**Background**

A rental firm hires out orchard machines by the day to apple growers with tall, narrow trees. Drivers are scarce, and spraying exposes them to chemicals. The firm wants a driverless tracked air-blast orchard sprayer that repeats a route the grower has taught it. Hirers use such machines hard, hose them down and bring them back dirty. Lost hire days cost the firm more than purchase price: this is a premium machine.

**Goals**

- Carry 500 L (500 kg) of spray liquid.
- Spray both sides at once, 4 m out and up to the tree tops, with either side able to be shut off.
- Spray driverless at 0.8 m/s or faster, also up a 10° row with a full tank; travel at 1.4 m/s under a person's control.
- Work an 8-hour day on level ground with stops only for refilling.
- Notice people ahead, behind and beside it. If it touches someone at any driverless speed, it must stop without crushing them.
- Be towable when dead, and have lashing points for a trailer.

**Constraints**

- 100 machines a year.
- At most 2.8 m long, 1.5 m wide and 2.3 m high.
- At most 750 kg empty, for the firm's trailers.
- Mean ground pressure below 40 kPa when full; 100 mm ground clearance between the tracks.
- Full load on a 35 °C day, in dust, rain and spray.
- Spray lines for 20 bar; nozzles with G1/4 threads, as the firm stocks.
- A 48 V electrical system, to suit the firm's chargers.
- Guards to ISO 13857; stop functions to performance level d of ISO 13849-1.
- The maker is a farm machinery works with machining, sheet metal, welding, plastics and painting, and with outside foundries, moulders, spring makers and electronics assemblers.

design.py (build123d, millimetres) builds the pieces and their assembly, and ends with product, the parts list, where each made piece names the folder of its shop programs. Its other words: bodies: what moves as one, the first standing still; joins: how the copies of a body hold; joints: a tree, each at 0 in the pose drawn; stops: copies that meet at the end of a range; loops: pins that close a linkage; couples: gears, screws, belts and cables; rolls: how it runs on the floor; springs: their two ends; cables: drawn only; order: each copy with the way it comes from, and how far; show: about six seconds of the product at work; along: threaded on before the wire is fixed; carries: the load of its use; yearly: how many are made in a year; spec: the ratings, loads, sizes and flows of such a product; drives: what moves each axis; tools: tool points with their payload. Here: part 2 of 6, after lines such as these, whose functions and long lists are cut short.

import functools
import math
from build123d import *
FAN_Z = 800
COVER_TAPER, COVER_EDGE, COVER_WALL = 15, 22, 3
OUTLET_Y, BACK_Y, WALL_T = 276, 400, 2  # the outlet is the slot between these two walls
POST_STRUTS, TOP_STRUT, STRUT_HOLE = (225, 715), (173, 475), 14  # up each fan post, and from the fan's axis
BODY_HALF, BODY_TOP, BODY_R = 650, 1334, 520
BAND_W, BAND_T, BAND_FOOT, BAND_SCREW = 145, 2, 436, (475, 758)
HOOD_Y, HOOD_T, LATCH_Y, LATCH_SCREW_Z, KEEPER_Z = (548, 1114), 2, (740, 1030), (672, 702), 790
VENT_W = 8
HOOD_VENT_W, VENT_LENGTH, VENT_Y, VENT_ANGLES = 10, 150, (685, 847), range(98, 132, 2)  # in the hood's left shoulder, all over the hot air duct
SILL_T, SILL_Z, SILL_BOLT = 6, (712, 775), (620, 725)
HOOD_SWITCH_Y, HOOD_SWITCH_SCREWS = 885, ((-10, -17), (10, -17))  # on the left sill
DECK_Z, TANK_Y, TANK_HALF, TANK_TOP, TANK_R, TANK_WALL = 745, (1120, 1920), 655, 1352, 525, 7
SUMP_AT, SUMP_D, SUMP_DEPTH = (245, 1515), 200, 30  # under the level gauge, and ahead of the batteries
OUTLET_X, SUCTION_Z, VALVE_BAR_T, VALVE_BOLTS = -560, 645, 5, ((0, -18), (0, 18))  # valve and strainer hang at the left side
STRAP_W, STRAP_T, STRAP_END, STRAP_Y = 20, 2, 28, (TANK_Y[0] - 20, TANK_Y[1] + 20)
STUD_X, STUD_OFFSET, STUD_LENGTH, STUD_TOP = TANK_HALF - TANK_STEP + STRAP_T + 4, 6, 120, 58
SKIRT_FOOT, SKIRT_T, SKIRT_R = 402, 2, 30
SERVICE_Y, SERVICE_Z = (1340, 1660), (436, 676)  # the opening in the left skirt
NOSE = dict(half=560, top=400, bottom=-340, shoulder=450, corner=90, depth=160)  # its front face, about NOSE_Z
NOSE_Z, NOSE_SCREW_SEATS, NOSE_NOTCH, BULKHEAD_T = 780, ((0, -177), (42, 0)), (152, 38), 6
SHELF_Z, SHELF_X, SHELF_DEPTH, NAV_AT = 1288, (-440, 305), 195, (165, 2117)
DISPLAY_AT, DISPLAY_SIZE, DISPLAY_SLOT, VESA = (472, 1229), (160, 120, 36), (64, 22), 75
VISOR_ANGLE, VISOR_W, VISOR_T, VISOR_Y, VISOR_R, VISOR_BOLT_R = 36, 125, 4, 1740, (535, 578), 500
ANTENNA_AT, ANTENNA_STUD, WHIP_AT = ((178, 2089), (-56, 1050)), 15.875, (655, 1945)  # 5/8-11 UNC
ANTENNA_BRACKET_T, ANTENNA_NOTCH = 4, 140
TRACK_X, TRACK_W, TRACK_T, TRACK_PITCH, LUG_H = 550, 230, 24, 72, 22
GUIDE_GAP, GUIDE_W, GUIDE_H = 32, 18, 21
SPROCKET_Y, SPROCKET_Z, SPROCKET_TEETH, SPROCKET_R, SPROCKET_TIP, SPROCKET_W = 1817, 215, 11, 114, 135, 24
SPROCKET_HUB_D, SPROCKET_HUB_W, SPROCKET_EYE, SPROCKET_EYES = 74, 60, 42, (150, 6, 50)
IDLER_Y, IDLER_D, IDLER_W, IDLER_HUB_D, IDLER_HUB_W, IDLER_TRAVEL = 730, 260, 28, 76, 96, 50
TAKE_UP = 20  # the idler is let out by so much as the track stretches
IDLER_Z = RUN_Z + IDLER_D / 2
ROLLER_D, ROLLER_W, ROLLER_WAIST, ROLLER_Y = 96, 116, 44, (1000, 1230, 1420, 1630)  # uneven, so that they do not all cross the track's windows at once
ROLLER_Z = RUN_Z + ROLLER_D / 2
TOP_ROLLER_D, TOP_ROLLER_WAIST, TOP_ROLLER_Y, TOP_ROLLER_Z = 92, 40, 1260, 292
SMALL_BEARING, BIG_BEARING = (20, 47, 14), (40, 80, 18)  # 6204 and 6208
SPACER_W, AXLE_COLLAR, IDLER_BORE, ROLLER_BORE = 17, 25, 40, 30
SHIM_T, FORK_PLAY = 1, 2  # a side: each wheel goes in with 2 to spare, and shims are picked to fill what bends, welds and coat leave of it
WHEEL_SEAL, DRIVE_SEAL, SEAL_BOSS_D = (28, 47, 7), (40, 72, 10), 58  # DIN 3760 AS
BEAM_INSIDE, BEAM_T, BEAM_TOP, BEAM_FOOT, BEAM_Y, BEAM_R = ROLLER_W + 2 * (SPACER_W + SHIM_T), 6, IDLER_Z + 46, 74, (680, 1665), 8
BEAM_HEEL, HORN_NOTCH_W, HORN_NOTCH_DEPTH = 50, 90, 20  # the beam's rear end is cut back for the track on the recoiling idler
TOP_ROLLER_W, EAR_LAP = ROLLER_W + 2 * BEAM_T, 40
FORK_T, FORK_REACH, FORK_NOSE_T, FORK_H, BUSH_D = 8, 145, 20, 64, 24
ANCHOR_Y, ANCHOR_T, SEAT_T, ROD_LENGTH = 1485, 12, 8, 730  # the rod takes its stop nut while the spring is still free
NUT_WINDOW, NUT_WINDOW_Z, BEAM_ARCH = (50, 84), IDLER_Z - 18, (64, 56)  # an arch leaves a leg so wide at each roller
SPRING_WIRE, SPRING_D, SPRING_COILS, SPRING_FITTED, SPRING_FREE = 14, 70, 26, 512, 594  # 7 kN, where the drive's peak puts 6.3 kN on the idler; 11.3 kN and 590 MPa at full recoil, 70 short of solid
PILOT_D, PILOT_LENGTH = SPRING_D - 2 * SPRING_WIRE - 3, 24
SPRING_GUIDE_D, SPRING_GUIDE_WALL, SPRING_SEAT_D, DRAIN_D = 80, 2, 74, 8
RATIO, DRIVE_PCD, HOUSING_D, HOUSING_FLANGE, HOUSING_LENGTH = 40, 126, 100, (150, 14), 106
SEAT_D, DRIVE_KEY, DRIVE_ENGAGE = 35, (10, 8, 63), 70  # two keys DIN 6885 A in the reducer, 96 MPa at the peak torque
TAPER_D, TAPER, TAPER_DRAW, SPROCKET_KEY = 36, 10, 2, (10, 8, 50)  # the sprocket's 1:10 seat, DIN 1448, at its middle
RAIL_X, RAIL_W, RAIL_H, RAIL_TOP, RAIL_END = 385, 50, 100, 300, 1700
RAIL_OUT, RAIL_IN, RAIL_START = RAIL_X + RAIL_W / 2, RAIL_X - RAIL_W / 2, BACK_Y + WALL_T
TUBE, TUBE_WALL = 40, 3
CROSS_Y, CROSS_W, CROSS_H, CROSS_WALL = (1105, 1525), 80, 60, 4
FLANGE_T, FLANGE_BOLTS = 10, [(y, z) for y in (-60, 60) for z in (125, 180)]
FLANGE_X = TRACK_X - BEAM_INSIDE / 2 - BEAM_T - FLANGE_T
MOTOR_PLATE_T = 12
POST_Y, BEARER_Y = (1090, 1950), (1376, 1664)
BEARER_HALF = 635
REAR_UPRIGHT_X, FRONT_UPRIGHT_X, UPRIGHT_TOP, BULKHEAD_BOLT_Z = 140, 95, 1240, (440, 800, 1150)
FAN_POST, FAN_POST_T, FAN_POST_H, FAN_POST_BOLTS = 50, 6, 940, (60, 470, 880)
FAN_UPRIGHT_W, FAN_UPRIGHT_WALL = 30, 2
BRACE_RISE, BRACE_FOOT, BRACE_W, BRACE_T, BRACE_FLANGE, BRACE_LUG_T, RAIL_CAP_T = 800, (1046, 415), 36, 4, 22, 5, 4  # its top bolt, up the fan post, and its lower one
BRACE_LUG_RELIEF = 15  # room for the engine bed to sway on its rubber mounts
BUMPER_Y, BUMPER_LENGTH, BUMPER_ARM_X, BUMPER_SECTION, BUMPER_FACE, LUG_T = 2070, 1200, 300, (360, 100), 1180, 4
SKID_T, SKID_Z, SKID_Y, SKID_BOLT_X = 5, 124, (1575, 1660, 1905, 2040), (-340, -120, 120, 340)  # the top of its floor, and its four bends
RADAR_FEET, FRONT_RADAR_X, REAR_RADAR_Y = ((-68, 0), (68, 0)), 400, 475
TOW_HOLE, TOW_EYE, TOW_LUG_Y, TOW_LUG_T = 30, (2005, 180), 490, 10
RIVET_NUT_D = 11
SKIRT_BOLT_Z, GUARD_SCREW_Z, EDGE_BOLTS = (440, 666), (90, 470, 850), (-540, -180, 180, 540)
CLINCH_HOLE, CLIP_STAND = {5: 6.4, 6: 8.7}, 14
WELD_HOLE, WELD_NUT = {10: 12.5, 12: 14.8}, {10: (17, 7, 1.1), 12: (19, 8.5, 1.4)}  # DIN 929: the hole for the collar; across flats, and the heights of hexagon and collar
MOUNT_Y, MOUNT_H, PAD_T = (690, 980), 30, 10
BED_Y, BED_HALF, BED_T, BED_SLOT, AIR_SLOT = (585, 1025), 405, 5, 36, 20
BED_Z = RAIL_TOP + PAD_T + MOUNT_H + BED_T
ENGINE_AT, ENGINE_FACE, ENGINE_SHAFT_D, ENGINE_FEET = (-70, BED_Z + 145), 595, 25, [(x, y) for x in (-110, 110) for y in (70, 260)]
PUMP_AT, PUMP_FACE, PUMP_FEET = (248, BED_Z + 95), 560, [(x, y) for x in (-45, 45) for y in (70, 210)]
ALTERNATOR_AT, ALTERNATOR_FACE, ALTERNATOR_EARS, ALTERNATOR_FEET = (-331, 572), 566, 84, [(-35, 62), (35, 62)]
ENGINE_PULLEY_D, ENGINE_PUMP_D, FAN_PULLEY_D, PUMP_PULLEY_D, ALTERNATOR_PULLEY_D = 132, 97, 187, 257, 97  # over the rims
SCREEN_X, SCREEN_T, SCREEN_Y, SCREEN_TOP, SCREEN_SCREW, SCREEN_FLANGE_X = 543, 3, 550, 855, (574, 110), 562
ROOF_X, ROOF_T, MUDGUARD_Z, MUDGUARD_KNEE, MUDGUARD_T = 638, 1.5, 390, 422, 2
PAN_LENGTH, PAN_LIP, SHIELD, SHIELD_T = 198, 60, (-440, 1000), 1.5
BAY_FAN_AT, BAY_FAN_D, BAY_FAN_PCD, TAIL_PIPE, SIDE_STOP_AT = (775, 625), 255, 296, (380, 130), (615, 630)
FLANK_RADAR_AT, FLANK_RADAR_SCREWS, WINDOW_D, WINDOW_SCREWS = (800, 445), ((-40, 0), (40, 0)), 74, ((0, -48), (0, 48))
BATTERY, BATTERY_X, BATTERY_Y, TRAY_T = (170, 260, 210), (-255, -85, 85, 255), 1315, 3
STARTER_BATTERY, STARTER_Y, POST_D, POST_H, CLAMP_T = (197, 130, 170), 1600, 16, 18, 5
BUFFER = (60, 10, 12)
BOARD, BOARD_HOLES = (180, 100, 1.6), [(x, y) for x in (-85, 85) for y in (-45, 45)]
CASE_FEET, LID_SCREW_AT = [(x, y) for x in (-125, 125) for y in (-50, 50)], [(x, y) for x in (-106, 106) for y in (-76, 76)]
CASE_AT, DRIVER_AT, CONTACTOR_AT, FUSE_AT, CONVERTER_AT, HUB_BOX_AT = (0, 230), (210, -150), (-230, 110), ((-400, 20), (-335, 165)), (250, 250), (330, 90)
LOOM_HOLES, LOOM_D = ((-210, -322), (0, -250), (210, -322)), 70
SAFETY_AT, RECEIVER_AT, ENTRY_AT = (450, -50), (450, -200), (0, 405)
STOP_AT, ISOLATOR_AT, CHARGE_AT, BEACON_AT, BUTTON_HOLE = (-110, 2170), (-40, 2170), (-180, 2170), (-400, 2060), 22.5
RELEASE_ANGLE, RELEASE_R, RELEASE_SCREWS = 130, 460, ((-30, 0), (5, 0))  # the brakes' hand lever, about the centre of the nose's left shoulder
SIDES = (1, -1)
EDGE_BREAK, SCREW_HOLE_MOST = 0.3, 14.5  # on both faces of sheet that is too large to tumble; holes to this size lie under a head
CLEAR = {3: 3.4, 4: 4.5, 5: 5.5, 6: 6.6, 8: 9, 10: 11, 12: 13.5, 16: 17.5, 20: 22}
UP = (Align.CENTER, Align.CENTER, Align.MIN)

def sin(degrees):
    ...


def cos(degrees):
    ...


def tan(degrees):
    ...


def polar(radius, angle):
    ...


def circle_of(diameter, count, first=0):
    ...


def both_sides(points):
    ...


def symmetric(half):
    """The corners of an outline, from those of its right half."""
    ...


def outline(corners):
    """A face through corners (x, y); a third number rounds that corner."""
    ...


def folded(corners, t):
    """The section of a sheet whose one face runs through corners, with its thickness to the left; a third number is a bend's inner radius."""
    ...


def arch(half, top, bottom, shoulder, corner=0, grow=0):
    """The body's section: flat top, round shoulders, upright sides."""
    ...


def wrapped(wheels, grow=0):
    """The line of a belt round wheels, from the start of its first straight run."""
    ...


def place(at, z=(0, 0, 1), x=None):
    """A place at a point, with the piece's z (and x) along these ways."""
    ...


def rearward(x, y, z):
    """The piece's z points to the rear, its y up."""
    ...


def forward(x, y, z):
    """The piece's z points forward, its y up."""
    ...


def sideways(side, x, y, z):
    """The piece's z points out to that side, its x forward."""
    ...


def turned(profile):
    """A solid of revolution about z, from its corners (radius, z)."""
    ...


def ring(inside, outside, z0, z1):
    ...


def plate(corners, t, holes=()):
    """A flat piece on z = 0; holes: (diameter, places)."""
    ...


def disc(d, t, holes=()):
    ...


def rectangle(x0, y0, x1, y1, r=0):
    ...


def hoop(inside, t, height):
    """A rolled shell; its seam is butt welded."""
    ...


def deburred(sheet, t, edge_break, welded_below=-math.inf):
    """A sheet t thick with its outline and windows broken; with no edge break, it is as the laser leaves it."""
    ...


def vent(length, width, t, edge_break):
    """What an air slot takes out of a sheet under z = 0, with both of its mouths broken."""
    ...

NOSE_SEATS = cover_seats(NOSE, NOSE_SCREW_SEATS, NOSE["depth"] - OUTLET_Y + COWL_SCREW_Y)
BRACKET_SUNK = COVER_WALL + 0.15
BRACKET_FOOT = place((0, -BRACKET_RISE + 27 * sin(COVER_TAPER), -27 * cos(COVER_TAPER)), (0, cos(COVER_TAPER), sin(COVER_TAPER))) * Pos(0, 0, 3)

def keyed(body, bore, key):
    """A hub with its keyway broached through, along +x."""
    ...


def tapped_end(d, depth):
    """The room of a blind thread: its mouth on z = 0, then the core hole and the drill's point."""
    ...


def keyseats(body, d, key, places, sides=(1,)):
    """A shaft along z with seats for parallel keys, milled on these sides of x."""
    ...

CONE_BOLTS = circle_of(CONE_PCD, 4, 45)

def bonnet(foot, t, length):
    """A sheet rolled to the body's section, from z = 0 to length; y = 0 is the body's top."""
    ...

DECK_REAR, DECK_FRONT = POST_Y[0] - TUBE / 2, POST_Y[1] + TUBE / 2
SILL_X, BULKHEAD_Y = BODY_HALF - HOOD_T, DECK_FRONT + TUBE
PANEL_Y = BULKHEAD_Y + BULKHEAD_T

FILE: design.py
def make_hood(edge_break=EDGE_BREAK):
    with BuildPart() as sheet:
        add(bonnet(DECK_Z, HOOD_T, HOOD_Y[1] - HOOD_Y[0]))
        with Locations(*[sideways(side, BODY_HALF, KEEPER_Z - BODY_TOP, y - HOOD_Y[0]) for side in SIDES for y in LATCH_Y]):
            Hole(CLINCH_HOLE[5] / 2, 2 * HOOD_T)
        with BuildSketch(Plane.XZ):  # it lifts off past the rear antenna
            with Locations((-ANTENNA_AT[1][0], ANTENNA_AT[1][1] + ANTENNA_NOTCH / 2 - HOOD_Y[0])):
                RectangleRounded(ANTENNA_NOTCH, 2 * ANTENNA_NOTCH, 24)
        extrude(amount=HOOD_T, mode=Mode.SUBTRACT)
    with BuildPart() as part:
        add(deburred(sheet.part, HOOD_T, edge_break))
        with Locations(*[place((BODY_HALF - BODY_R - BODY_R * cos(a), BODY_R * sin(a) - BODY_R, y - HOOD_Y[0]), (-cos(a), sin(a), 0), (0, 0, 1)) for a in VENT_ANGLES for y in VENT_Y]):
            add(vent(VENT_LENGTH, HOOD_VENT_W, HOOD_T, edge_break), mode=Mode.SUBTRACT)
    return part.part


def make_antenna_bracket():
    """Welded to the left rear upright; the antenna stands on its origin"""
    leg = TUBE / 2 - REAR_UPRIGHT_X - ANTENNA_AT[1][0]
    with BuildPart() as part:
        with BuildSketch(Plane.XZ):
            add(folded([(30, 0), (leg, 0, 5), (leg, UPRIGHT_TOP - TUBE - BODY_TOP)], ANTENNA_BRACKET_T))
        extrude(amount=TUBE / 2 - 2, both=True)
        Hole(8.25, 2 * ANTENNA_BRACKET_T)
    return part.part


def make_right_sill(edge_break=EDGE_BREAK):
    """Ties the back plate to the tank's cradle, and carries the band's screw and the hood's latches. Its outer face is x = 0, its rear end y = 0."""
    length, (low, high) = DECK_REAR - RAIL_START, SILL_Z
    with BuildPart() as part:
        with BuildSketch(Plane.XY.offset(low - DECK_Z)):
            add(folded([(-46, 0), (0, 0, 2 * SILL_T), (0, length, 2 * SILL_T), (-46, length)], SILL_T))
        extrude(amount=high - low)
        with BuildSketch(Plane.YZ):
            for y in LATCH_Y:
                add(outline([(y - RAIL_START - 18, low - DECK_Z), (y - RAIL_START - 18, LATCH_SCREW_Z[0] - 14 - DECK_Z, 8), (y - RAIL_START + 18, LATCH_SCREW_Z[0] - 14 - DECK_Z, 8), (y - RAIL_START + 18, low - DECK_Z)]))
        extrude(amount=-SILL_T)
        with Locations(*[sideways(1, 0, y - RAIL_START, z - DECK_Z) for y in LATCH_Y for z in LATCH_SCREW_Z]):
            Hole(3, 2 * SILL_T)
        with Locations(sideways(1, 0, BAND_SCREW[0] - RAIL_START, BAND_SCREW[1] - DECK_Z)):
            Hole(CLEAR[8] / 2, 2 * SILL_T)
        with Locations(rearward(SILL_BOLT[0] - SILL_X, 0, SILL_BOLT[1] - DECK_Z)):
            Hole(CLEAR[8] / 2)
    return deburred(part.part, SILL_T, edge_break)


def make_left_sill(edge_break=EDGE_BREAK):
    with BuildPart() as part:
        add(mirror(make_right_sill(edge_break=0), about=Plane.YZ, mode=Mode.PRIVATE))
        with Locations(*[sideways(-1, 0, HOOD_SWITCH_Y + y - RAIL_START, z) for y, z in HOOD_SWITCH_SCREWS]):
            Hole(CLEAR[5] / 2, 2 * SILL_T)
    return deburred(part.part, SILL_T, edge_break)


SKIRT_Z = sum(SKIRT_BOLT_Z) / 2


def make_skirt(edge_break=EDGE_BREAK):
    """Closes the right side under the tank. With the screen unbolted and its own bolts slackened it slides off, and the batteries come out."""
    half, inner = (DECK_FRONT - DECK_REAR) / 2 + SKIRT_T, RAIL_X - TUBE / 2 - BODY_HALF
    with BuildPart() as part:
        with BuildSketch():
            add(folded([(inner, -half), (0, -half, SKIRT_R), (0, half, SKIRT_R), (inner, half)], SKIRT_T))
        extrude(amount=SKIRT_Z - SKIRT_FOOT, both=True)
        with BuildSketch(Plane.XZ):
            with Locations(*[(inner, z - SKIRT_Z) for z in SKIRT_BOLT_Z]):
                SlotCenterToCenter(TUBE, CLEAR[8])
        extrude(amount=half, both=True, mode=Mode.SUBTRACT)
        with Locations(*[rearward(SCREEN_FLANGE_X - BODY_HALF, -half, z - SKIRT_Z) for z in SKIRT_BOLT_Z]):
            Hole(CLINCH_HOLE[6] / 2, 2 * SKIRT_T)
    return deburred(part.part, SKIRT_T, edge_break)


def make_service_skirt(edge_break=EDGE_BREAK):
    """The left skirt: the outlet valve's handle, its drain and the strainer's bowl stand in its opening"""
    middle = sum(POST_Y) / 2
    with BuildPart() as part:
        add(mirror(make_skirt(edge_break=0), about=Plane.YZ, mode=Mode.PRIVATE))
        with BuildSketch(Plane.YZ):
            add(outline(rectangle(SERVICE_Y[0] - middle, SERVICE_Z[0] - SKIRT_Z, SERVICE_Y[1] - middle, SERVICE_Z[1] - SKIRT_Z, 20)))
        extrude(amount=SKIRT_T, mode=Mode.SUBTRACT)
    return deburred(part.part, SKIRT_T, edge_break)


def on_visor(radius, across=0):
    """x and z of a point on the visor's line, from the centre of the tank's right shoulder."""
    return TANK_HALF - TANK_R + radius * cos(VISOR_ANGLE) - across * sin(VISOR_ANGLE), TANK_TOP - TANK_R + radius * sin(VISOR_ANGLE) + across * cos(VISOR_ANGLE)


VISOR_BOLTS = [on_visor(VISOR_BOLT_R, side * 25) for side in SIDES]
BULKHEAD_BOLTS = both_sides([(FRONT_UPRIGHT_X, z) for z in BULKHEAD_BOLT_Z])


def make_visor(edge_break=EDGE_BREAK):
    """x is the distance from the centre of the tank's shoulder; its tab lies on y = 0."""
    with BuildPart() as part:
        with BuildSketch():
            add(folded([(VISOR_R[0], VISOR_Y - BULKHEAD_Y), (VISOR_R[1], 0, VISOR_T), (VISOR_BOLT_R - 14, 0)], VISOR_T))
        extrude(amount=VISOR_W / 2, both=True)
        with Locations(*[rearward(VISOR_BOLT_R, 0, side * 25) for side in SIDES]):
            Hole(CLEAR[6] / 2, 2 * VISOR_T)
    return deburred(part.part, VISOR_T, edge_break)


def around(at, offsets):
    return [(at[0] + x, at[1] + y) for x, y in offsets]


def four(x, y):
    return [(sx * x, sy * y) for sx in SIDES for sy in SIDES]


NOSE_PLACE = forward(0, PANEL_Y + NOSE["depth"], NOSE_Z)
NOSE_BRACKETS = [NOSE_PLACE * seat * Pos(0, 0, -BRACKET_SUNK) for seat in NOSE_SEATS]
DRIVER_FEET, TWO_FEET, CONVERTER_FEET, SAFETY_FEET = four(78, 62), [(-38, 0), (38, 0)], [(-72, 0), (72, 0)], [(-94, 0), (94, 0)]
RELEASE = rearward(NOSE["shoulder"] - NOSE["half"], BULKHEAD_Y, NOSE_Z + NOSE["top"] - NOSE["shoulder"]) * Rot(0, 0, RELEASE_ANGLE) * Pos(RELEASE_R, 0)
RELEASE_BOLTS = [(p.X, p.Z) for p in ((RELEASE * Pos(at)).position for at in RELEASE_SCREWS)]
PANEL_M6 = both_sides(around(DRIVER_AT, DRIVER_FEET)) + [p for feet, units in ((TWO_FEET, (CONTACTOR_AT, *FUSE_AT, RECEIVER_AT, ENTRY_AT)), (CONVERTER_FEET, (CONVERTER_AT, HUB_BOX_AT)), (SAFETY_FEET, (SAFETY_AT,))) for at in units for p in around(at, feet)]


def make_bulkhead(edge_break=EDGE_BREAK):
    """Carries the electrics and cools them; its top is folded forward as a shelf. Its rear face is y = 0, and z = 0 is NOSE_Z."""
    level, bend = SHELF_Z - NOSE_Z, 2 * BULKHEAD_T + 2
    rel = lambda points: [(x, z - NOSE_Z) for x, z in points]
    feet = [(b * BRACKET_FOOT).position for b in NOSE_BRACKETS]
    with BuildPart() as part:
        with BuildSketch(Plane.XZ):
            add(arch(*(NOSE[k] for k in ("half", "top", "bottom", "shoulder", "corner")), grow=NOSE["depth"] * tan(COVER_TAPER) + 2))
            add(outline(rectangle(SHELF_X[0], 0, SHELF_X[1], level - bend)))
            add(outline(rel([(DISPLAY_AT[0] - 50, 900), on_visor(380, -45)]) + [(*rel([on_visor(VISOR_BOLT_R + 25, -45)])[0], 10), (DISPLAY_AT[0] + 50, DISPLAY_AT[1] - 60 - NOSE_Z, 10), *[(DISPLAY_AT[0] + side * 50, DISPLAY_AT[1] + 50 - NOSE_Z, 10) for side in SIDES]]))
            fillet(vertices().sort_by_distance((*rel([on_visor(VISOR_BOLT_R - 70, -45)])[0], 0))[0], BULKHEAD_T)  # the root of the visor's arm
            for d, places in ((CLEAR[8], rel(BULKHEAD_BOLTS)), (CLEAR[6], rel(VISOR_BOLTS + RELEASE_BOLTS)), (CLEAR[4], rel(around(DISPLAY_AT, four(VESA / 2, VESA / 2)))), (LOOM_D, LOOM_HOLES),
                              (6, PANEL_M6 + rel([(p.X, p.Z) for p in feet])), (5, around(CASE_AT, CASE_FEET))):
                with Locations(*places):
                    Circle(d / 2, mode=Mode.SUBTRACT)
            with Locations(*rel([DISPLAY_AT])):
                SlotOverall(*DISPLAY_SLOT, rotation=90, mode=Mode.SUBTRACT)
        extrude(amount=-BULKHEAD_T)
        with BuildSketch(Plane.YZ.offset(SHELF_X[0])):
            add(folded([(SHELF_DEPTH, level), (0, level, bend - BULKHEAD_T), (0, level - 2 * bend)], BULKHEAD_T))
        extrude(amount=SHELF_X[1] - SHELF_X[0])
        with BuildSketch(Plane.XY.offset(level)):  # to the left the shelf only carries the beacon
            add(outline(rectangle(SHELF_X[0] - 30, BEACON_AT[1] + 36 - BULKHEAD_Y, CHARGE_AT[0] - 40, SHELF_DEPTH + 30, 20)))
        extrude(amount=-BULKHEAD_T, mode=Mode.SUBTRACT)
        for d, places in ((5, around(NAV_AT, CASE_FEET)), (BUTTON_HOLE, [STOP_AT, ISOLATOR_AT, CHARGE_AT, BEACON_AT])):
            with Locations(*[(x, y - BULKHEAD_Y, level) for x, y in places]):
                Hole(d / 2, 2 * BULKHEAD_T)
    return deburred(part.part, BULKHEAD_T, edge_break)


def make_controller_board():
    return plate(rectangle(-BOARD[0] / 2, -BOARD[1] / 2, BOARD[0] / 2, BOARD[1] / 2), BOARD[2], [(3.2, BOARD_HOLES)])


# ================================================================ tracks and wheels
TRACK_WHEELS = [(IDLER_Y, IDLER_Z, IDLER_D / 2), (ROLLER_Y[-1], ROLLER_Z, ROLLER_D / 2), (SPROCKET_Y, SPROCKET_Z, SPROCKET_R), (TOP_ROLLER_Y, TOP_ROLLER_Z, TOP_ROLLER_D / 2)]
SPROCKET_PHASE, SPROCKET_GRIP, CAST_STOCK = 20, 18, 2.5


def track_stations(shift=0.0):
    """Places along the track's inner face, a pitch apart, z pointing outward; station 0 lies on a sprocket tooth."""
    cords = wrapped(TRACK_WHEELS, TRACK_T / 2)
    count = round(cords.length / TRACK_PITCH)
    first = cords.param_at_point(Vector(SPROCKET_Y, SPROCKET_Z) + Vector(polar(SPROCKET_R + TRACK_T / 2, SPROCKET_PHASE)))
    places = []
    for k in range(count):
        u = (first + (k + shift) / count) % 1
        out = cords.tangent_at(u).cross(Vector(0, 0, 1))
        places.append(Plane(origin=cords.position_at(u) - out * TRACK_T / 2, z_dir=out, x_dir=(0, 0, 1)).location)
    return places


def make_track():
    """Drawn with x forward, y up and z across: tread bars outside, guide horns inside, a window for each tooth."""
    with BuildPart() as bar:
        with BuildSketch(Plane.YZ):
            add(outline(symmetric([(16, TRACK_T - 4), (10, TRACK_T + LUG_H)])))
        extrude(amount=TRACK_W / 2 - 16)
    with BuildPart() as horn:
        with BuildSketch(Plane.YZ):
            add(outline(symmetric([(7, -GUIDE_H), (15, 2)])))
        extrude(amount=GUIDE_W / 2, both=True)
    with BuildPart() as part:
        with BuildSketch():
            add(Face(wrapped(TRACK_WHEELS, TRACK_T), [wrapped(TRACK_WHEELS)]))
        extrude(amount=TRACK_W / 2, both=True)
        with Locations(*track_stations()):
            Box(GUIDE_GAP - 2, 42, 2 * TRACK_T + 6, mode=Mode.SUBTRACT)
        with Locations(*[s * Pos(16, 0) for s in track_stations(0.25)], *[s * Pos(-TRACK_W / 2, 0) for s in track_stations(0.75)]):
            add(bar.part)
        with Locations(*[s * Pos(side * (GUIDE_GAP + GUIDE_W) / 2, 0) for s in track_stations(0.5) for side in SIDES]):
            add(horn.part)
    return part.part


def sprocket_outline():
    """The track's core bars lie on the root circle."""
    with BuildSketch() as sketch:
        Circle(SPROCKET_R)
        with PolarLocations(0, SPROCKET_TEETH):
            add(outline(mirrored([(SPROCKET_R - 10, 18), (SPROCKET_TIP, 7, 4)])))
        fillet([v for v in sketch.vertices() if abs(math.hypot(v.X, v.Y) - SPROCKET_R) < 0.01], 5)
    return sketch.sketch


def mirrored(half):
    """A whole section from its half above z = 0."""
    return half + [(p[0], -p[1], *p[2:]) for p in reversed(half)]


@functools.cache
def sprocket_casting():
    """With draft from its middle, and stock on the hub's faces."""
    hub, half, top = SPROCKET_HUB_D / 2, SPROCKET_W / 2, SPROCKET_HUB_W / 2 + CAST_STOCK
    with BuildPart() as part:
        with BuildSketch():
            add(sprocket_outline())
            with Locations(*circle_of(*SPROCKET_EYES)):
                Circle(SPROCKET_EYE / 2, mode=Mode.SUBTRACT)
        extrude(amount=half, taper=2)
        add(turned([(0, 0), (hub + 12, 0), (hub + 12, half), (hub, half, 5), (hub - (top - half) * tan(3), top), (0, top)]))
        mirror(about=Plane.XY)
    return part.part


def on_taper(z):
    """The seat's radius, so far out from the sprocket's middle."""
    return (TAPER_D - z / TAPER) / 2


def make_sprocket():
    """The end bolt draws it on its taper with 35 kN, which holds 440 N m by friction alone."""
    end, grip = SPROCKET_HUB_W / 2, SPROCKET_HUB_D / 2 - 3
    wide, narrow = on_taper(1 - end), on_taper(end - 1)
    with BuildPart() as part:
        add(sprocket_casting())
        add(turned([(wide, 1 - end), (wide + 1, -end), (SPROCKET_TIP + 5, -end), (SPROCKET_TIP + 5, SPROCKET_GRIP), (grip, SPROCKET_GRIP), (grip, end - 1), (grip - 1, end), (narrow + 1, end), (narrow, end - 1)]), mode=Mode.INTERSECT)
    return keyed(part.part, TAPER_D, SPROCKET_KEY)


def bearing_seat(width, bore):
    """Half the bore of a wheel that is so wide over its bearings: one seat (N7) takes a 6204 and the seal outside it."""
    seat, shoulder, end = SMALL_BEARING[1] / 2 - 0.01, width / 2 - SMALL_BEARING[2], width / 2 + WHEEL_SEAL[2]
    return [(bore / 2, shoulder), (seat, shoulder), (seat, end - 0.7), (seat + 0.7, end)]


IDLER_END = IDLER_HUB_W / 2 + WHEEL_SEAL[2]


def idler_casting():
    """Hub, web and rim, with draft from the middle, and stock on the tread and the hub's faces."""
    hub, rim, top = IDLER_HUB_D / 2, IDLER_D / 2 + CAST_STOCK, IDLER_END + CAST_STOCK
    half = [(0, top), (hub - (top - 7) * tan(2), top), (hub, 7, 8), (rim - 30, 6, 5), (rim - 20, IDLER_W / 2, 3), (rim - 0.5, IDLER_W / 2, 4)]
    return turned([*half, (rim, 0), *mirrored(half)[len(half):]])


def make_idler():
    with BuildPart() as part:
        add(idler_casting())
        add(turned(mirrored([*bearing_seat(IDLER_HUB_W, IDLER_BORE), (IDLER_D / 2, IDLER_END)])), mode=Mode.INTERSECT)
    return part.part


ROLLER_GAP, ROLLER_FLARE = GUIDE_GAP / 2 + GUIDE_W + 7, 6  # the flanks guide the horns' tips, and open to pass the recoil spring's tube by 13


def roller(d, waist, width):
    """Its two treads run outside the track's horns."""
    boss, side = SEAL_BOSS_D / 2, width / 2
    return turned(mirrored([*bearing_seat(width, ROLLER_BORE), (boss, side + WHEEL_SEAL[2]), (boss, side), (d / 2 - 1, side), (d / 2, side - 1), (d / 2, ROLLER_GAP), (waist / 2, ROLLER_GAP - ROLLER_FLARE)]))


def make_track_roller():
    return roller(ROLLER_D, ROLLER_WAIST, ROLLER_W)


def make_top_roller():
    return roller(TOP_ROLLER_D, TOP_ROLLER_WAIST, TOP_ROLLER_W)


AXLE_THREAD = 24


def axle(width):
    """A dead axle, tapped M12 at each end; a little shorter than the stack on it, so that the bolts clamp the inner rings."""
    seat, end, collar = SMALL_BEARING[0] / 2 - 0.005, width / 2 + SPACER_W - 0.2, width / 2 - SMALL_BEARING[2]
    with BuildPart() as part:
        add(turned(mirrored([(0, end), (seat - 0.7, end), (seat, end - 0.7), (seat, collar), (AXLE_COLLAR / 2, collar)])))
        with Locations(Pos(0, 0, end), Pos(0, 0, -end) * Rot(180, 0, 0)):
            add(tapped_end(12, AXLE_THREAD), mode=Mode.SUBTRACT)
    return part.part


def make_roller_axle():
    return axle(ROLLER_W)


def make_top_axle():
    return axle(TOP_ROLLER_W)


def make_idler_axle():
    return axle(IDLER_HUB_W)

def make_spacer():
    """The wheel's seal runs on it"""
    r = WHEEL_SEAL[0] / 2
    return turned([(10.05, 0), (r, 0), (r, SPACER_W - 1.5), (r - 0.7, SPACER_W), (10.05, SPACER_W)])


BUSH_LENGTH, BUSH_HEAD = BEAM_T + 2 * FORK_PLAY, 6


def make_guide_bush():
    return turned([(6.25, 0), (BUSH_D / 2 - 0.5, 0), (BUSH_D / 2, 0.5), (BUSH_D / 2, BUSH_LENGTH), (19, BUSH_LENGTH), (19, BUSH_LENGTH + BUSH_HEAD - 1), (18, BUSH_LENGTH + BUSH_HEAD), (6.25, BUSH_LENGTH + BUSH_HEAD)])


# ================================================================ track beams and tensioners
FORK_INSIDE = IDLER_HUB_W + 2 * (SPACER_W + SHIM_T)
SPRING_END = ANCHOR_Y - SEAT_T
SPRING_START = SPRING_END - SPRING_FITTED


def make_track_beam(edge_break=EDGE_BREAK):
    """A channel, open below; its origin lies over the idler's axle, on its top."""
    half, foot, beside = BEAM_INSIDE / 2 + BEAM_T, BEAM_FOOT - BEAM_TOP, NUT_WINDOW[0] / 2 + 2
    at = lambda y, z: (y - IDLER_Y, z - BEAM_TOP)
    with BuildPart() as part:
        with BuildSketch(Plane.XZ.offset(IDLER_Y - BEAM_Y[0])):
            add(folded([(half, foot), (half, 0, BEAM_R), (-half, 0, BEAM_R), (-half, foot)], BEAM_T))
        extrude(amount=BEAM_Y[0] - BEAM_Y[1])
        with BuildSketch(Plane.YZ):
            with Locations(*[at(y, ROLLER_Z) for y in ROLLER_Y]):
                Circle(CLEAR[12] / 2)
            with Locations(*[at(mid + y, z) for mid in CROSS_Y for y, z in FLANGE_BOLTS]):
                Circle(WELD_HOLE[12] / 2)
            for a, b in zip(ROLLER_Y, ROLLER_Y[1:]):
                with Locations(at((a + b) / 2, BEAM_FOOT)):
                    RectangleRounded(b - a - BEAM_ARCH[0], BEAM_ARCH[1], 24)  # mud leaves between the rollers
            with Locations(at(IDLER_Y + (IDLER_TRAVEL - TAKE_UP) / 2, IDLER_Z)):
                SlotOverall(IDLER_TRAVEL + TAKE_UP + BUSH_D, BUSH_D + 0.8)
            with Locations(at(ANCHOR_Y + ANCHOR_T + beside, NUT_WINDOW_Z), at(SPRING_START - SEAT_T - beside, NUT_WINDOW_Z)):
                RectangleRounded(*NUT_WINDOW, 6)  # with the track on, spanners reach the nuts that set its sag, and those that bring the spring back to its length
            add(outline([at(BEAM_Y[0], BEAM_FOOT), at(BEAM_Y[0] + BEAM_HEEL, BEAM_FOOT), at(BEAM_Y[0], BEAM_FOOT + BEAM_HEEL)]))
        extrude(amount=half, both=True, mode=Mode.SUBTRACT)
        with BuildSketch():
            add(outline(rectangle(-22, -100, 22, IDLER_D / 2 + IDLER_TRAVEL + 8, 10)))
            with Locations((0, BEAM_Y[0] - IDLER_Y)):
                RectangleRounded(HORN_NOTCH_W, 2 * HORN_NOTCH_DEPTH, BEAM_T)
        extrude(amount=-BEAM_T, mode=Mode.SUBTRACT)
    return deburred(part.part, BEAM_T, edge_break)


def make_roller_ear():
    """It laps the beam's side"""
    foot = BEAM_TOP - EAR_LAP - TOP_ROLLER_Z
    return plate(symmetric([(36, foot), (20, 20, 16)]), BEAM_T, [(CLEAR[12], [(0, 0)])])


def make_spring_anchor():
    half, top = BEAM_INSIDE / 2 - 0.1, BEAM_TOP - BEAM_T - IDLER_Z
    return plate(symmetric([(half, -SPRING_GUIDE_D / 2 - 4), (half, top - 12), (half - 12, top)]), ANCHOR_T, [(CLEAR[20], [(0, 0)])])


def make_fork_cheek():
    return plate([(-FORK_H / 2, -FORK_H / 2, 24), (FORK_REACH + FORK_NOSE_T + 8, -FORK_H / 2), (FORK_REACH + FORK_NOSE_T + 8, FORK_H / 2), (-FORK_H / 2, FORK_H / 2, 24)], FORK_T, [(CLEAR[12], [(0, 0)])])


def make_fork_nose():
    return plate(rectangle(-FORK_INSIDE / 2, -FORK_H / 2 + 4, FORK_INSIDE / 2, FORK_H / 2 - 4), FORK_NOSE_T, [(20, [(0, 0)])])


def make_spring_seat():
    pilot, end = PILOT_D / 2, SEAT_T + PILOT_LENGTH
    return turned([(10.25, 0), (SPRING_SEAT_D / 2, 0), (SPRING_SEAT_D / 2, SEAT_T), (pilot, SEAT_T), (pilot, end - 1.5), (pilot - 1.5, end), (10.25, end)])


def make_spring_guide():
    """A greased tube round the spring, welded to the anchor and along the beam's top: it keeps the spring from bowing, and soil and rollers off it. The sliding seat shuts its mouth"""
    with BuildPart() as part:
        add(hoop(SPRING_GUIDE_D - 2 * SPRING_GUIDE_WALL, SPRING_GUIDE_WALL, SPRING_FITTED + 2 * SEAT_T + 2))
        with Locations(rearward(0, -SPRING_GUIDE_D / 2, SEAT_T + 2 * DRAIN_D)):
            Hole(DRAIN_D / 2, 2 * SPRING_GUIDE_WALL)
    return part.part


def make_recoil_spring():
    return hoop(SPRING_D - 2 * SPRING_WIRE, SPRING_WIRE, SPRING_FITTED)


# ================================================================ sprocket drive: z points outward from the motor plate's inner face
BEARING_AT, SPIGOT_SHORT, REDUCER_PILOT = (14, 72), 2, 8
CIRCLIP_T, CIRCLIP_GROOVE = 2.5, (83.5, 2.65)  # DIN 472, 80
HUB_AT = TRACK_X - SPROCKET_HUB_W / 2 - RAIL_OUT
SPROCKET_AT, SEAL_AT = TRACK_X - RAIL_OUT, HOUSING_LENGTH - DRIVE_SEAL[2]
DRIVE_BOLTS = circle_of(DRIVE_PCD, 6)
JOURNAL_D, WASHER_T = BIG_BEARING[0] + 0.01, 8


def plain_housing():
    """Before its groove and its holes are cut."""
    r, bore, stop, seal = HOUSING_D / 2, BIG_BEARING[1] / 2, BEARING_AT[1] + BIG_BEARING[2], DRIVE_SEAL[1] / 2
    flange, start = MOTOR_PLATE_T + HOUSING_FLANGE[1], SPIGOT_SHORT
    return turned([(bore, start + 1), (bore + 1, start), (r - 1, start), (r, start + 1), (r, MOTOR_PLATE_T), (HOUSING_FLANGE[0] / 2, MOTOR_PLATE_T), (HOUSING_FLANGE[0] / 2, flange - 1), (HOUSING_FLANGE[0] / 2 - 1, flange),
                   (r - 2, flange, 2), (r - 2, HOUSING_LENGTH - 2), (r - 4, HOUSING_LENGTH), (seal + 0.7, HOUSING_LENGTH), (seal, HOUSING_LENGTH - 0.7), (seal, SEAL_AT), (34, SEAL_AT), (34, stop), (bore, stop)])


def make_bearing_housing():
    """Two 6208 seats in one bore (H7), between a shoulder and a circlip. Its spigot ends short of the plate's far face, so that the bolts clamp the plate."""
    with BuildPart() as part:
        add(plain_housing())
        add(ring(BIG_BEARING[1] - 1, CIRCLIP_GROOVE[0], BEARING_AT[0] - CIRCLIP_GROOVE[1], BEARING_AT[0]), mode=Mode.SUBTRACT)
        with Locations(*DRIVE_BOLTS):
            Hole(CLEAR[10] / 2)
    return part.part


def make_bearing_sleeve():
    """Keeps the two outer rings apart."""
    return ring(70, BIG_BEARING[1] - 0.2, 0, BEARING_AT[1] - BEARING_AT[0] - BIG_BEARING[2])


def sprocket_shaft(stock):
    """With this stock on its journals and seats."""
    seat, journal, start, end = SEAT_D / 2 - 0.005 + stock, JOURNAL_D / 2 + stock, HUB_AT - TAPER_DRAW, HUB_AT + SPROCKET_HUB_W - TAPER_DRAW
    collar, taper = (BEARING_AT[0] + BIG_BEARING[2], BEARING_AT[1]), lambda z: on_taper(z - SPROCKET_AT) + stock
    with BuildPart() as part:
        add(turned([(0, -DRIVE_ENGAGE), (seat - 1 - stock, -DRIVE_ENGAGE), (seat, 1 + stock - DRIVE_ENGAGE), (seat, 4), (journal - 1 - stock, 4), (journal, 5 + stock), (journal, collar[0]), (24, collar[0]), (24, collar[1]), (journal, collar[1]),
                    (journal, start - 1), (taper(start), start), (taper(end - 1), end - 1 - stock), (taper(end) - 1 - stock, end), (0, end)]))
        with Locations((0, 0, end)):
            add(tapped_end(12, AXLE_THREAD + 2), mode=Mode.SUBTRACT)
    return keyseats(keyseats(part.part, SEAT_D, DRIVE_KEY, [-DRIVE_ENGAGE / 2], SIDES), TAPER_D, SPROCKET_KEY, [SPROCKET_AT])


def make_sprocket_shaft():
    """Its journals are ground k5, its seat in the reducer h6 and its taper to a gauge; it is hardened under the seal's lip."""
    return sprocket_shaft(0)


def make_end_washer():
    return disc(52, WASHER_T, [(CLEAR[12], [(0, 0)])])


def make_motor_plate(edge_break=EDGE_BREAK):
    """About the sprocket's axis; it laps the rail behind and the front tie ahead, and ends in an eye for towing and lashing."""
    at = lambda y, z, r=0: (y - SPROCKET_Y, z - SPROCKET_Z, r)
    y, z = TOW_EYE
    corners = [at(RAIL_END - 130, RAIL_TOP - RAIL_H + 10, 8), at(RAIL_END - 10, RAIL_TOP - RAIL_H + 10, 15), (-75, -88, 30), (40, -88, 100), at(y + 33, z - 29, 30), at(y + 33, z + 33, 30), at(DECK_FRONT + 8, z + 33, 15),
               at(DECK_FRONT + 8, RAIL_TOP + 10, 8), at(RAIL_END + 20, RAIL_TOP + 10, 15), at(RAIL_END, RAIL_TOP - 10, 15), at(RAIL_END - 130, RAIL_TOP - 10, 8)]
    sheet = plate(corners, MOTOR_PLATE_T, [(HOUSING_D + 0.5, [(0, 0)]), (CLEAR[10], DRIVE_BOLTS), (TOW_HOLE, [at(y, z)[:2]])])
    return deburred(sheet, MOTOR_PLATE_T, edge_break)


# ================================================================ frame: tubes lie along z
def tube(w, h, wall, length, holes=()):
    """holes: (diameter, z, x, side), each through the wall on that side of y."""
    with BuildPart() as part:
        with BuildSketch():
            RectangleRounded(w, h, 2 * wall)
            RectangleRounded(w - 2 * wall, h - 2 * wall, wall, mode=Mode.SUBTRACT)
        extrude(amount=length)
        for d, z, x, side in holes:
            with Locations(forward(x, side * h / 2, z)):
                Hole(d / 2, 2 * wall)
    return part.part


def square_tube(length, holes=()):
    return tube(TUBE, TUBE, TUBE_WALL, length, holes)


def make_rail():
    """Both ends are deburred after the saw."""
    with BuildPart() as part:
        add(tube(RAIL_W, RAIL_H, TUBE_WALL, RAIL_END - RAIL_START, [(13, y - RAIL_START, 0, 1) for y in MOUNT_Y]))
        chamfer(part.faces().filter_by(Axis.Z).edges(), EDGE_BREAK)
    return part.part


def make_rail_cap():
    """Shuts the rail's end under the fan post."""
    return plate(rectangle(1 - RAIL_W / 2, 1 - RAIL_H / 2, RAIL_W / 2 - 1, RAIL_H / 2 - 1, 5), RAIL_CAP_T)


def make_cross_beam():
    """The holes below take the skid plate's rivet nuts in the front beam, and drain the rear one."""
    return tube(CROSS_W, CROSS_H, CROSS_WALL, 2 * FLANGE_X, [(RIVET_NUT_D, FLANGE_X + x, 0, -1) for x in SKID_BOLT_X])


def make_beam_flange():
    return plate(rectangle(-80, 104 - IDLER_Z, 80, 208 - IDLER_Z, 8), FLANGE_T, [(CLEAR[12], [(y, z - IDLER_Z) for y, z in FLANGE_BOLTS])])


def make_rear_tie():
    return square_tube(2 * RAIL_IN)


def make_front_tie():
    return square_tube(2 * RAIL_OUT)


def make_post():
    return square_tube(DECK_Z - TUBE - RAIL_TOP, [(RIVET_NUT_D, z - RAIL_TOP, 0, 1) for z in SKIRT_BOLT_Z])


def make_bearer():
    return square_tube(2 * BEARER_HALF)


def make_end_bearer():
    """Drilled through for the strap's studs, and in its outer side for the sills' rivet nuts."""
    with BuildPart() as part:
        add(square_tube(2 * BEARER_HALF, [(CLEAR[8], BEARER_HALF + side * STUD_X, POST_Y[0] - STRAP_Y[0] + STUD_OFFSET, wall) for side in SIDES for wall in SIDES]))
        with Locations(*[sideways(1, TUBE / 2, SILL_BOLT[1] - DECK_Z + TUBE / 2, BEARER_HALF + side * SILL_BOLT[0]) for side in SIDES]):
            Hole(RIVET_NUT_D / 2, 2 * TUBE_WALL)
    return part.part


SIDE_TUBE_Y = (DECK_REAR + 5, DECK_FRONT)


def make_side_tube():
    return square_tube(SIDE_TUBE_Y[1] - SIDE_TUBE_Y[0], [(RIVET_NUT_D, WHIP_AT[1] - SIDE_TUBE_Y[0], 0, 1)])


def make_rear_upright():
    """Backs the tank's end wall."""
    return square_tube(UPRIGHT_TOP - DECK_Z + TUBE)


def make_front_upright():
    """Backs the tank's end wall, and carries the bulkhead."""
    return square_tube(UPRIGHT_TOP - RAIL_TOP + TUBE, [(RIVET_NUT_D, z - RAIL_TOP + TUBE, 0, 1) for z in BULKHEAD_BOLT_Z])


def make_mast_tie():
    return square_tube(2 * (RAIL_OUT - FAN_POST_T))


def make_heat_shield(edge_break=EDGE_BREAK):
    """Between the engine and the tank."""
    right, low, high = REAR_UPRIGHT_X + TUBE / 2, SHIELD[1] - DECK_Z + TUBE, UPRIGHT_TOP - DECK_Z + TUBE
    sheet = plate([(SHIELD[0], 0, 10), (right, 0, 10), (right, high, 10), (SHIELD[0] + high - low, high, 10), (SHIELD[0], low, 10)], SHIELD_T)
    return deburred(sheet, SHIELD_T, edge_break)


def make_tow_lug():
    """Hangs under a rail's rear end."""
    return plate(symmetric([(24, -64, 24), (50, 0)]), TOW_LUG_T, [(TOW_HOLE, [(0, -32)])])


def make_valve_bar(edge_break=EDGE_BREAK):
    """Welded under the two bearers; the outlet valve hangs at its origin."""
    sheet = plate(rectangle(-20, BEARER_Y[0] - SUMP_AT[1] - 14, 20, BEARER_Y[1] - SUMP_AT[1] + 14, 4), VALVE_BAR_T, [(CLEAR[6], VALVE_BOLTS)])
    return deburred(sheet, VALVE_BAR_T, edge_break)


def make_belt_pan(edge_break=EDGE_BREAK):
    """Keeps hands and stubble from the belts: its lip stands inside the engine bed's rear flange. Its slots drain it, and a notch passes the harness."""
    with BuildPart() as part:
        with BuildSketch(Plane.YZ):
            add(folded([(0, 0), (PAN_LENGTH, 0, WALL_T), (PAN_LENGTH, PAN_LIP)], WALL_T))
        extrude(amount=RAIL_IN, both=True)
        with Locations(*around((0, REAR_RADAR_Y - RAIL_START), RADAR_FEET)):
            Hole(CLEAR[8] / 2)
        with BuildSketch():
            with Locations((0, PAN_LENGTH - 40)), GridLocations(130, 0, 5, 1):
                SlotOverall(100, VENT_W)
        extrude(amount=WALL_T, mode=Mode.SUBTRACT)
        with Locations((RAIL_IN, PAN_LENGTH, 14)):
            Box(32, 4 * WALL_T, PAN_LIP, align=UP, mode=Mode.SUBTRACT)
    return deburred(part.part, WALL_T, edge_break)


def make_mudguard(edge_break=EDGE_BREAK):
    """Welded along a rail, it shuts the engine bay from there to the screen's foot, over the track; turned round, it is the other side's. The rail's face is x = 0."""
    with BuildPart() as part:
        with BuildSketch(Plane.XZ):
            add(folded([(SCREEN_X - RAIL_OUT - 4, MUDGUARD_Z), (MUDGUARD_KNEE - RAIL_OUT, MUDGUARD_Z, MUDGUARD_T), (0, RAIL_TOP, MUDGUARD_T), (0, RAIL_TOP - 20)], MUDGUARD_T))
        extrude(amount=(DECK_REAR - SCREEN_Y) / 2 - 4, both=True)
    return deburred(part.part, MUDGUARD_T, edge_break)


def make_skid_plate(edge_break=EDGE_BREAK):
    """Lifts the machine over what passes under the bumper, clear of the gearmotors and brakes; its slots drain it. y = 0 is the sprockets' axis."""
    heights = (RAIL_TOP - RAIL_H - CROSS_H, SKID_Z, SKID_Z, RAIL_TOP - TUBE)
    bends = [(y - SPROCKET_Y, z, 2 * SKID_T) for y, z in zip(SKID_Y, heights)]
    with BuildPart() as part:
        with BuildSketch(Plane.YZ):
            add(folded([(BUMPER_Y + TUBE / 2 - 2 - SPROCKET_Y, heights[-1]), *bends[::-1], (CROSS_Y[1] - 25 - SPROCKET_Y, heights[0])], SKID_T))
        extrude(amount=RAIL_OUT - 5, both=True)
        with Locations(*[(x, y - SPROCKET_Y) for x in SKID_BOLT_X for y in (CROSS_Y[1], BUMPER_Y)]):
            Hole(CLEAR[8] / 2 + 0.5)
        with BuildSketch():
            with Locations((0, SKID_Y[1] + 70 - SPROCKET_Y)), GridLocations(100, 0, 7, 1):
                SlotOverall(80, AIR_SLOT, rotation=90)
        extrude(amount=SKID_Z, mode=Mode.SUBTRACT)
    return deburred(part.part, SKID_T, edge_break)


def make_bumper_arm():
    return square_tube(BUMPER_Y - TUBE / 2 - DECK_FRONT)


BUMPER_NUT_X = [*EDGE_BOLTS, *[side * FRONT_RADAR_X + x for side in SIDES for x, _ in RADAR_FEET]]


def make_bumper_bar():
    """Rivet nuts in its top take the bumper's lugs and the front radars, those below the skid plate."""
    return square_tube(BUMPER_LENGTH, [(RIVET_NUT_D, BUMPER_LENGTH / 2 + x, 0, wall) for wall, places in ((1, BUMPER_NUT_X), (-1, SKID_BOLT_X)) for x in places])


def make_fan_post():
    """An angle; turned over, it is the other side's."""
    with BuildPart() as part:
        with BuildSketch():
            add(outline([(0, 0), (FAN_POST, 0), (FAN_POST, FAN_POST_T), (FAN_POST_T, FAN_POST_T), (FAN_POST_T, FAN_POST), (0, FAN_POST)]))
        extrude(amount=FAN_POST_H)
        with Locations(*[rearward(30, 0, z) for z in FAN_POST_BOLTS + POST_STRUTS]):
            Hole(CLEAR[10] / 2)
        with Locations(*[sideways(-1, 0, 30, z) for z in GUARD_SCREW_Z]):
            Hole(3, 2 * FAN_POST_T)
        with Locations(*[sideways(-1, 0, 30, z) for z in (BRACE_RISE, FAN_POST_H - BRACE_RISE)]):
            Hole(CLEAR[10] / 2, 2 * FAN_POST_T)
    return part.part


def make_fan_upright():
    """Stands from the rear tie to the mast tie and backs the cone's rim, so that the fan's bearings cannot rock on the flat back plate. It drains at its foot."""
    nuts = [(RIVET_NUT_D, FAN_Z - RAIL_TOP + z, 0, -1) for x, z in CONE_BOLTS if x > 0]
    return tube(FAN_UPRIGHT_W, TUBE, FAN_UPRIGHT_WALL, FAN_POST_H - TUBE, [*nuts, (DRAIN_D, 1.5 * DRAIN_D, 0, 1)])


BRACE_HEAD = (RAIL_START + 30, RAIL_TOP + BRACE_RISE)
BRACE_LENGTH = math.dist(BRACE_HEAD, BRACE_FOOT)


def make_brace(edge_break=EDGE_BREAK):
    """Holds a fan post fore and aft; turned end over end, it is the other side's. It is bolted, so that the power pack comes out."""
    with BuildPart() as part:
        with BuildSketch():
            SlotCenterToCenter(BRACE_LENGTH, BRACE_W)
        extrude(amount=BRACE_T)
        with BuildSketch(Plane.YZ):
            add(folded([(0, BRACE_T), (-BRACE_W / 2 - 2 * BRACE_T - 2, BRACE_T, BRACE_T), (-BRACE_W / 2 - 2 * BRACE_T - 2, BRACE_T - BRACE_FLANGE)], BRACE_T))
        extrude(amount=BRACE_LENGTH / 2 - 72, both=True)
        with Locations(*both_sides([(BRACE_LENGTH / 2, 0)])):
            Hole(CLEAR[10] / 2)
    return deburred(part.part, BRACE_T, edge_break)


def make_brace_lug():
    """About the brace's bolt; it laps the post's side, under the skirt."""
    at = lambda y, z, r=0: (y - BRACE_FOOT[0], z - BRACE_FOOT[1], r)
    rear, front, top = BED_Y[1] + 3, POST_Y[0] + TUBE / 2 - 8, BRACE_FOOT[1] + 20
    corners = [at(rear + BRACE_LUG_RELIEF, RAIL_TOP + 30, 8), at(front, RAIL_TOP + 30, 4), at(front, SKIRT_FOOT - 4, 4), at(DECK_REAR - 5, SKIRT_FOOT - 4, 2), at(DECK_REAR - 5, top, 14), at(rear, top, 14),
               at(rear, SKIRT_FOOT - 4, 14)]
    return plate(corners, BRACE_LUG_T, [(CLEAR[10], [(0, 0)])])


def make_mount_pad():
    return plate(rectangle(-19, -30, 19, 30, 4), PAD_T, [(10, [(0, 0)])])


CLAMP_X, CLAMP_REACH, STARTER_REACH = (BATTERY_X[2] + BATTERY_X[3]) / 2, BATTERY[1] / 2 + 7, STARTER_BATTERY[0] / 2 + 7
CLAMP_RODS, STARTER_RODS = around((0, BATTERY_Y), four(CLAMP_X, CLAMP_REACH)), both_sides([(STARTER_REACH, STARTER_Y)])


def make_battery_tray(edge_break=EDGE_BREAK):
    half = BATTERY_X[-1] + BATTERY[0] / 2 + BUFFER[1] + TRAY_T
    with BuildPart() as part:
        with BuildSketch(Plane.XZ.offset(BATTERY_Y - CROSS_Y[0])):
            add(folded([(-half, 50), (-half, 0, 3), (half, 0, 3), (half, 50)], TRAY_T))
        extrude(amount=CROSS_Y[0] - STARTER_Y - STARTER_BATTERY[1] / 2 - BUFFER[1] - 2)
        with Locations(*around((0, -BATTERY_Y), CLAMP_RODS + STARTER_RODS)):
            Hole(CLEAR[8] / 2)
        with BuildSketch():  # it drains under each battery; only the starter battery stands ahead of the cross beam
            with Locations(*[(x, 0) for x in BATTERY_X]):
                RectangleRounded(BATTERY[0] - 50, BATTERY[1] - 70, 25)
            with Locations(*both_sides([(half, CROSS_Y[1] + CROSS_W / 2 - BATTERY_Y)])):
                RectangleRounded(2 * (half - STARTER_REACH - 30), 200, 20, align=(Align.CENTER, Align.MIN))
        extrude(amount=50, mode=Mode.SUBTRACT)
    return deburred(part.part, TRAY_T, edge_break)


def hold_down(reach):
    """A bar across the batteries, drawn down by a rod at each end."""
    return plate(rectangle(-25, -reach - 14, 25, reach + 14, 8), CLAMP_T, [(CLEAR[8], [(0, reach), (0, -reach)])])


def make_battery_clamp(edge_break=EDGE_BREAK):
    return deburred(hold_down(CLAMP_REACH), CLAMP_T, edge_break)


def make_starter_clamp():
    return hold_down(STARTER_REACH)


# ================================================================ engine bay
ENGINE_BOLTS = around((ENGINE_AT[0], ENGINE_FACE), ENGINE_FEET)
PUMP_BOLTS = around((PUMP_AT[0], PUMP_FACE), PUMP_FEET)
BRACKET_BOLTS = around((ALTERNATOR_AT[0], ALTERNATOR_FACE), ALTERNATOR_FEET)
MOUNT_AT = both_sides([(RAIL_X, y) for y in MOUNT_Y])
BRACKET_T = 6


def make_engine_bed(edge_break=EDGE_BREAK):
    """Its top is z = 0, its rear edge y = 0. The slots set the tension of the pump's and the alternator's belt."""
    depth, rel = BED_Y[1] - BED_Y[0], lambda points: [(x, y - BED_Y[0]) for x, y in points]
    with BuildPart() as part:
        with BuildSketch(Plane.YZ):
            add(folded([(depth, -35), (depth, 0, BED_T), (0, 0, BED_T), (0, -35)], BED_T))
        extrude(amount=BED_HALF, both=True)
        with BuildSketch():
            with Locations(*rel(PUMP_BOLTS + BRACKET_BOLTS)):
                SlotCenterToCenter(BED_SLOT, CLEAR[10])
            with Locations(*rel(MOUNT_AT + ENGINE_BOLTS)):
                Circle(CLEAR[10] / 2)
            with Locations(*rel([(ENGINE_AT[0], ENGINE_FACE + 165)])):
                Circle(60)  # for the oil drain
            for columns, start in ((range(-330, -239, 30), 150), (range(105, 316, 30), 280)):  # cool air rises to the engine's blower; no hand passes
                with Locations(*[(x, (start + depth - 50) / 2) for x in columns]):
                    SlotOverall(depth - 50 - start, AIR_SLOT, rotation=90)
        extrude(amount=-BED_T, mode=Mode.SUBTRACT)
    return deburred(part.part, BED_T, edge_break)


def make_alternator_bracket(edge_break=EDGE_BREAK):
    """The alternator's face is y = 0; it stands on z = 0."""
    rise = ALTERNATOR_AT[1] - BED_Z
    with BuildPart() as part:
        with BuildSketch(Plane.YZ):
            add(folded([(-BRACKET_T, rise + ALTERNATOR_EARS + 18), (-BRACKET_T, 0, 8), (85, 0)], BRACKET_T))
        extrude(amount=62, both=True)
        with Locations(*ALTERNATOR_FEET):
            Hole(CLEAR[10] / 2)
        with Locations(rearward(0, 0, rise)):
            Hole(ALTERNATOR_PULLEY_D / 2 + 2)
        with Locations(*[rearward(0, 0, rise + side * ALTERNATOR_EARS) for side in SIDES]):
            Hole(CLEAR[10] / 2)
    return deburred(part.part, BRACKET_T, edge_break)


BELT_GUARD_T, BELT_GUARD_Z = 2, RAIL_TOP + sum(GUARD_SCREW_Z[:2]) / 2
SCREEN_FRONT, HANDWHEEL_AT, EXHAUST_AT = DECK_REAR - SKIRT_T, (PUMP_FACE + 125, PUMP_AT[1] + 92), (ENGINE_FACE + TAIL_PIPE[0], ENGINE_AT[1] + TAIL_PIPE[1])
BAY_FAN_BOLTS = circle_of(BAY_FAN_PCD, 4, 45)
GAUGE_AT, STEM_D = (HANDWHEEL_AT[0] - 2, HANDWHEEL_AT[1] + 91), 10


def make_belt_guard(edge_break=EDGE_BREAK):
    """Runs from a fan post past the belts, and out to the screen; turned over, it is the other side's. Its inner face is x = 0."""
    wide = SCREEN_X - RAIL_OUT
    with BuildPart() as part:
        with BuildSketch():
            add(folded([(BELT_GUARD_T, RAIL_START + 8 - SCREEN_Y), (BELT_GUARD_T, 0, BELT_GUARD_T), (wide, 0, BELT_GUARD_T), (wide, 40)], BELT_GUARD_T))
        extrude(amount=SCREEN_TOP - BELT_GUARD_Z, both=True)
        with Locations(*[sideways(1, BELT_GUARD_T, RAIL_START + 30 - SCREEN_Y, RAIL_TOP + z - BELT_GUARD_Z) for z in GUARD_SCREW_Z[:2]]):
            Hole(CLEAR[6] / 2, 2 * BELT_GUARD_T)
        with Locations(*[sideways(1, wide, SCREEN_SCREW[0] - SCREEN_Y, side * SCREEN_SCREW[1]) for side in SIDES]):
            Hole(CLINCH_HOLE[6] / 2, 2 * BELT_GUARD_T)
    return deburred(part.part, BELT_GUARD_T, edge_break)


def make_guard_roof(edge_break=EDGE_BREAK):
    """Welded to the back plate, it lies over a belt guard's corner and reaches out to the band."""
    sheet = plate(rectangle(0, 0, ROOF_X - RAIL_OUT - 2, SCREEN_Y + BELT_GUARD_T - RAIL_START), ROOF_T)
    return deburred(sheet, ROOF_T, edge_break)


def screen(holes):
    """A side of the engine bay, which lifts out once the hood is off; its top flange reaches out to the hood, so that no arm passes over it. Its inner face is x = 0."""
    holes = [(BUTTON_HOLE, [SIDE_STOP_AT]), (7, [(SCREEN_SCREW[0], BELT_GUARD_Z + side * SCREEN_SCREW[1]) for side in SIDES]), (16, [FLANK_RADAR_AT]), (CLEAR[6], around(FLANK_RADAR_AT, FLANK_RADAR_SCREWS)), *holes]
    with BuildPart() as part:
        with BuildSketch(Plane.XY.offset(SKIRT_FOOT)):
            add(folded([(SCREEN_FLANGE_X + 14 - SCREEN_X, SCREEN_FRONT), (0, SCREEN_FRONT, SCREEN_T), (0, SCREEN_Y + 4)], SCREEN_T))
        extrude(amount=SCREEN_TOP - 3 * SCREEN_T - SKIRT_FOOT)
        with BuildSketch(Plane.XZ.offset(-SCREEN_Y - 4)):
            add(folded([(ROOF_X - SCREEN_X, SCREEN_TOP), (0, SCREEN_TOP, SCREEN_T), (0, SCREEN_TOP - 4 * SCREEN_T)], SCREEN_T))
        extrude(amount=SCREEN_Y + 22 - SCREEN_FRONT)
        with BuildSketch(Plane.YZ):
            for d, places in holes:
                with Locations(*places):
                    Circle(d / 2)
        extrude(amount=SCREEN_T, mode=Mode.SUBTRACT)
        with Locations(*[forward(SCREEN_FLANGE_X - SCREEN_X, SCREEN_FRONT, z) for z in SKIRT_BOLT_Z]):
            Hole(3.5, 2 * SCREEN_T)
    return part.part


def make_right_screen(edge_break=EDGE_BREAK):
    """Air comes in here. The regulator's stem passes by a slot 20 wide, 215 from the belts (ISO 13857), and its gauge is read through the window above."""
    (y, z), air = HANDWHEEL_AT, ((670, GAUGE_AT[1] + 89), (825, FLANK_RADAR_AT[1] + 47), (980, SKIRT_FOOT + 30))  # each column of slots, and its lowest
    with BuildPart() as sheet:
        add(screen([(WINDOW_D, [GAUGE_AT]), (CLEAR[5], around(GAUGE_AT, WINDOW_SCREWS))]))
        with BuildSketch(Plane.YZ):
            add(outline(rectangle(y - STEM_D, SKIRT_FOOT - 2 * STEM_D, y + STEM_D, z + STEM_D, STEM_D - 1)))
        extrude(amount=SCREEN_T, mode=Mode.SUBTRACT)
    with BuildPart() as part:
        add(deburred(sheet.part, SCREEN_T, edge_break))
        with Locations(*[sideways(1, SCREEN_T, column, level) for column, lowest in air for level in range(lowest, SCREEN_TOP - 30, 20)]):
            add(vent(130, VENT_W, SCREEN_T, edge_break), mode=Mode.SUBTRACT)
    return part.part


def make_left_screen(edge_break=EDGE_BREAK):
    """The bay's fan blows out here. The tail pipe stands in a hole with 10 all round; the screen is drawn off it, and then lifted."""
    with BuildPart() as part:
        add(mirror(screen([(50, [EXHAUST_AT]), (BAY_FAN_D, [BAY_FAN_AT]), (CLEAR[6], around(BAY_FAN_AT, BAY_FAN_BOLTS))]), about=Plane.YZ, mode=Mode.PRIVATE))
    return deburred(part.part, SCREEN_T, edge_break)
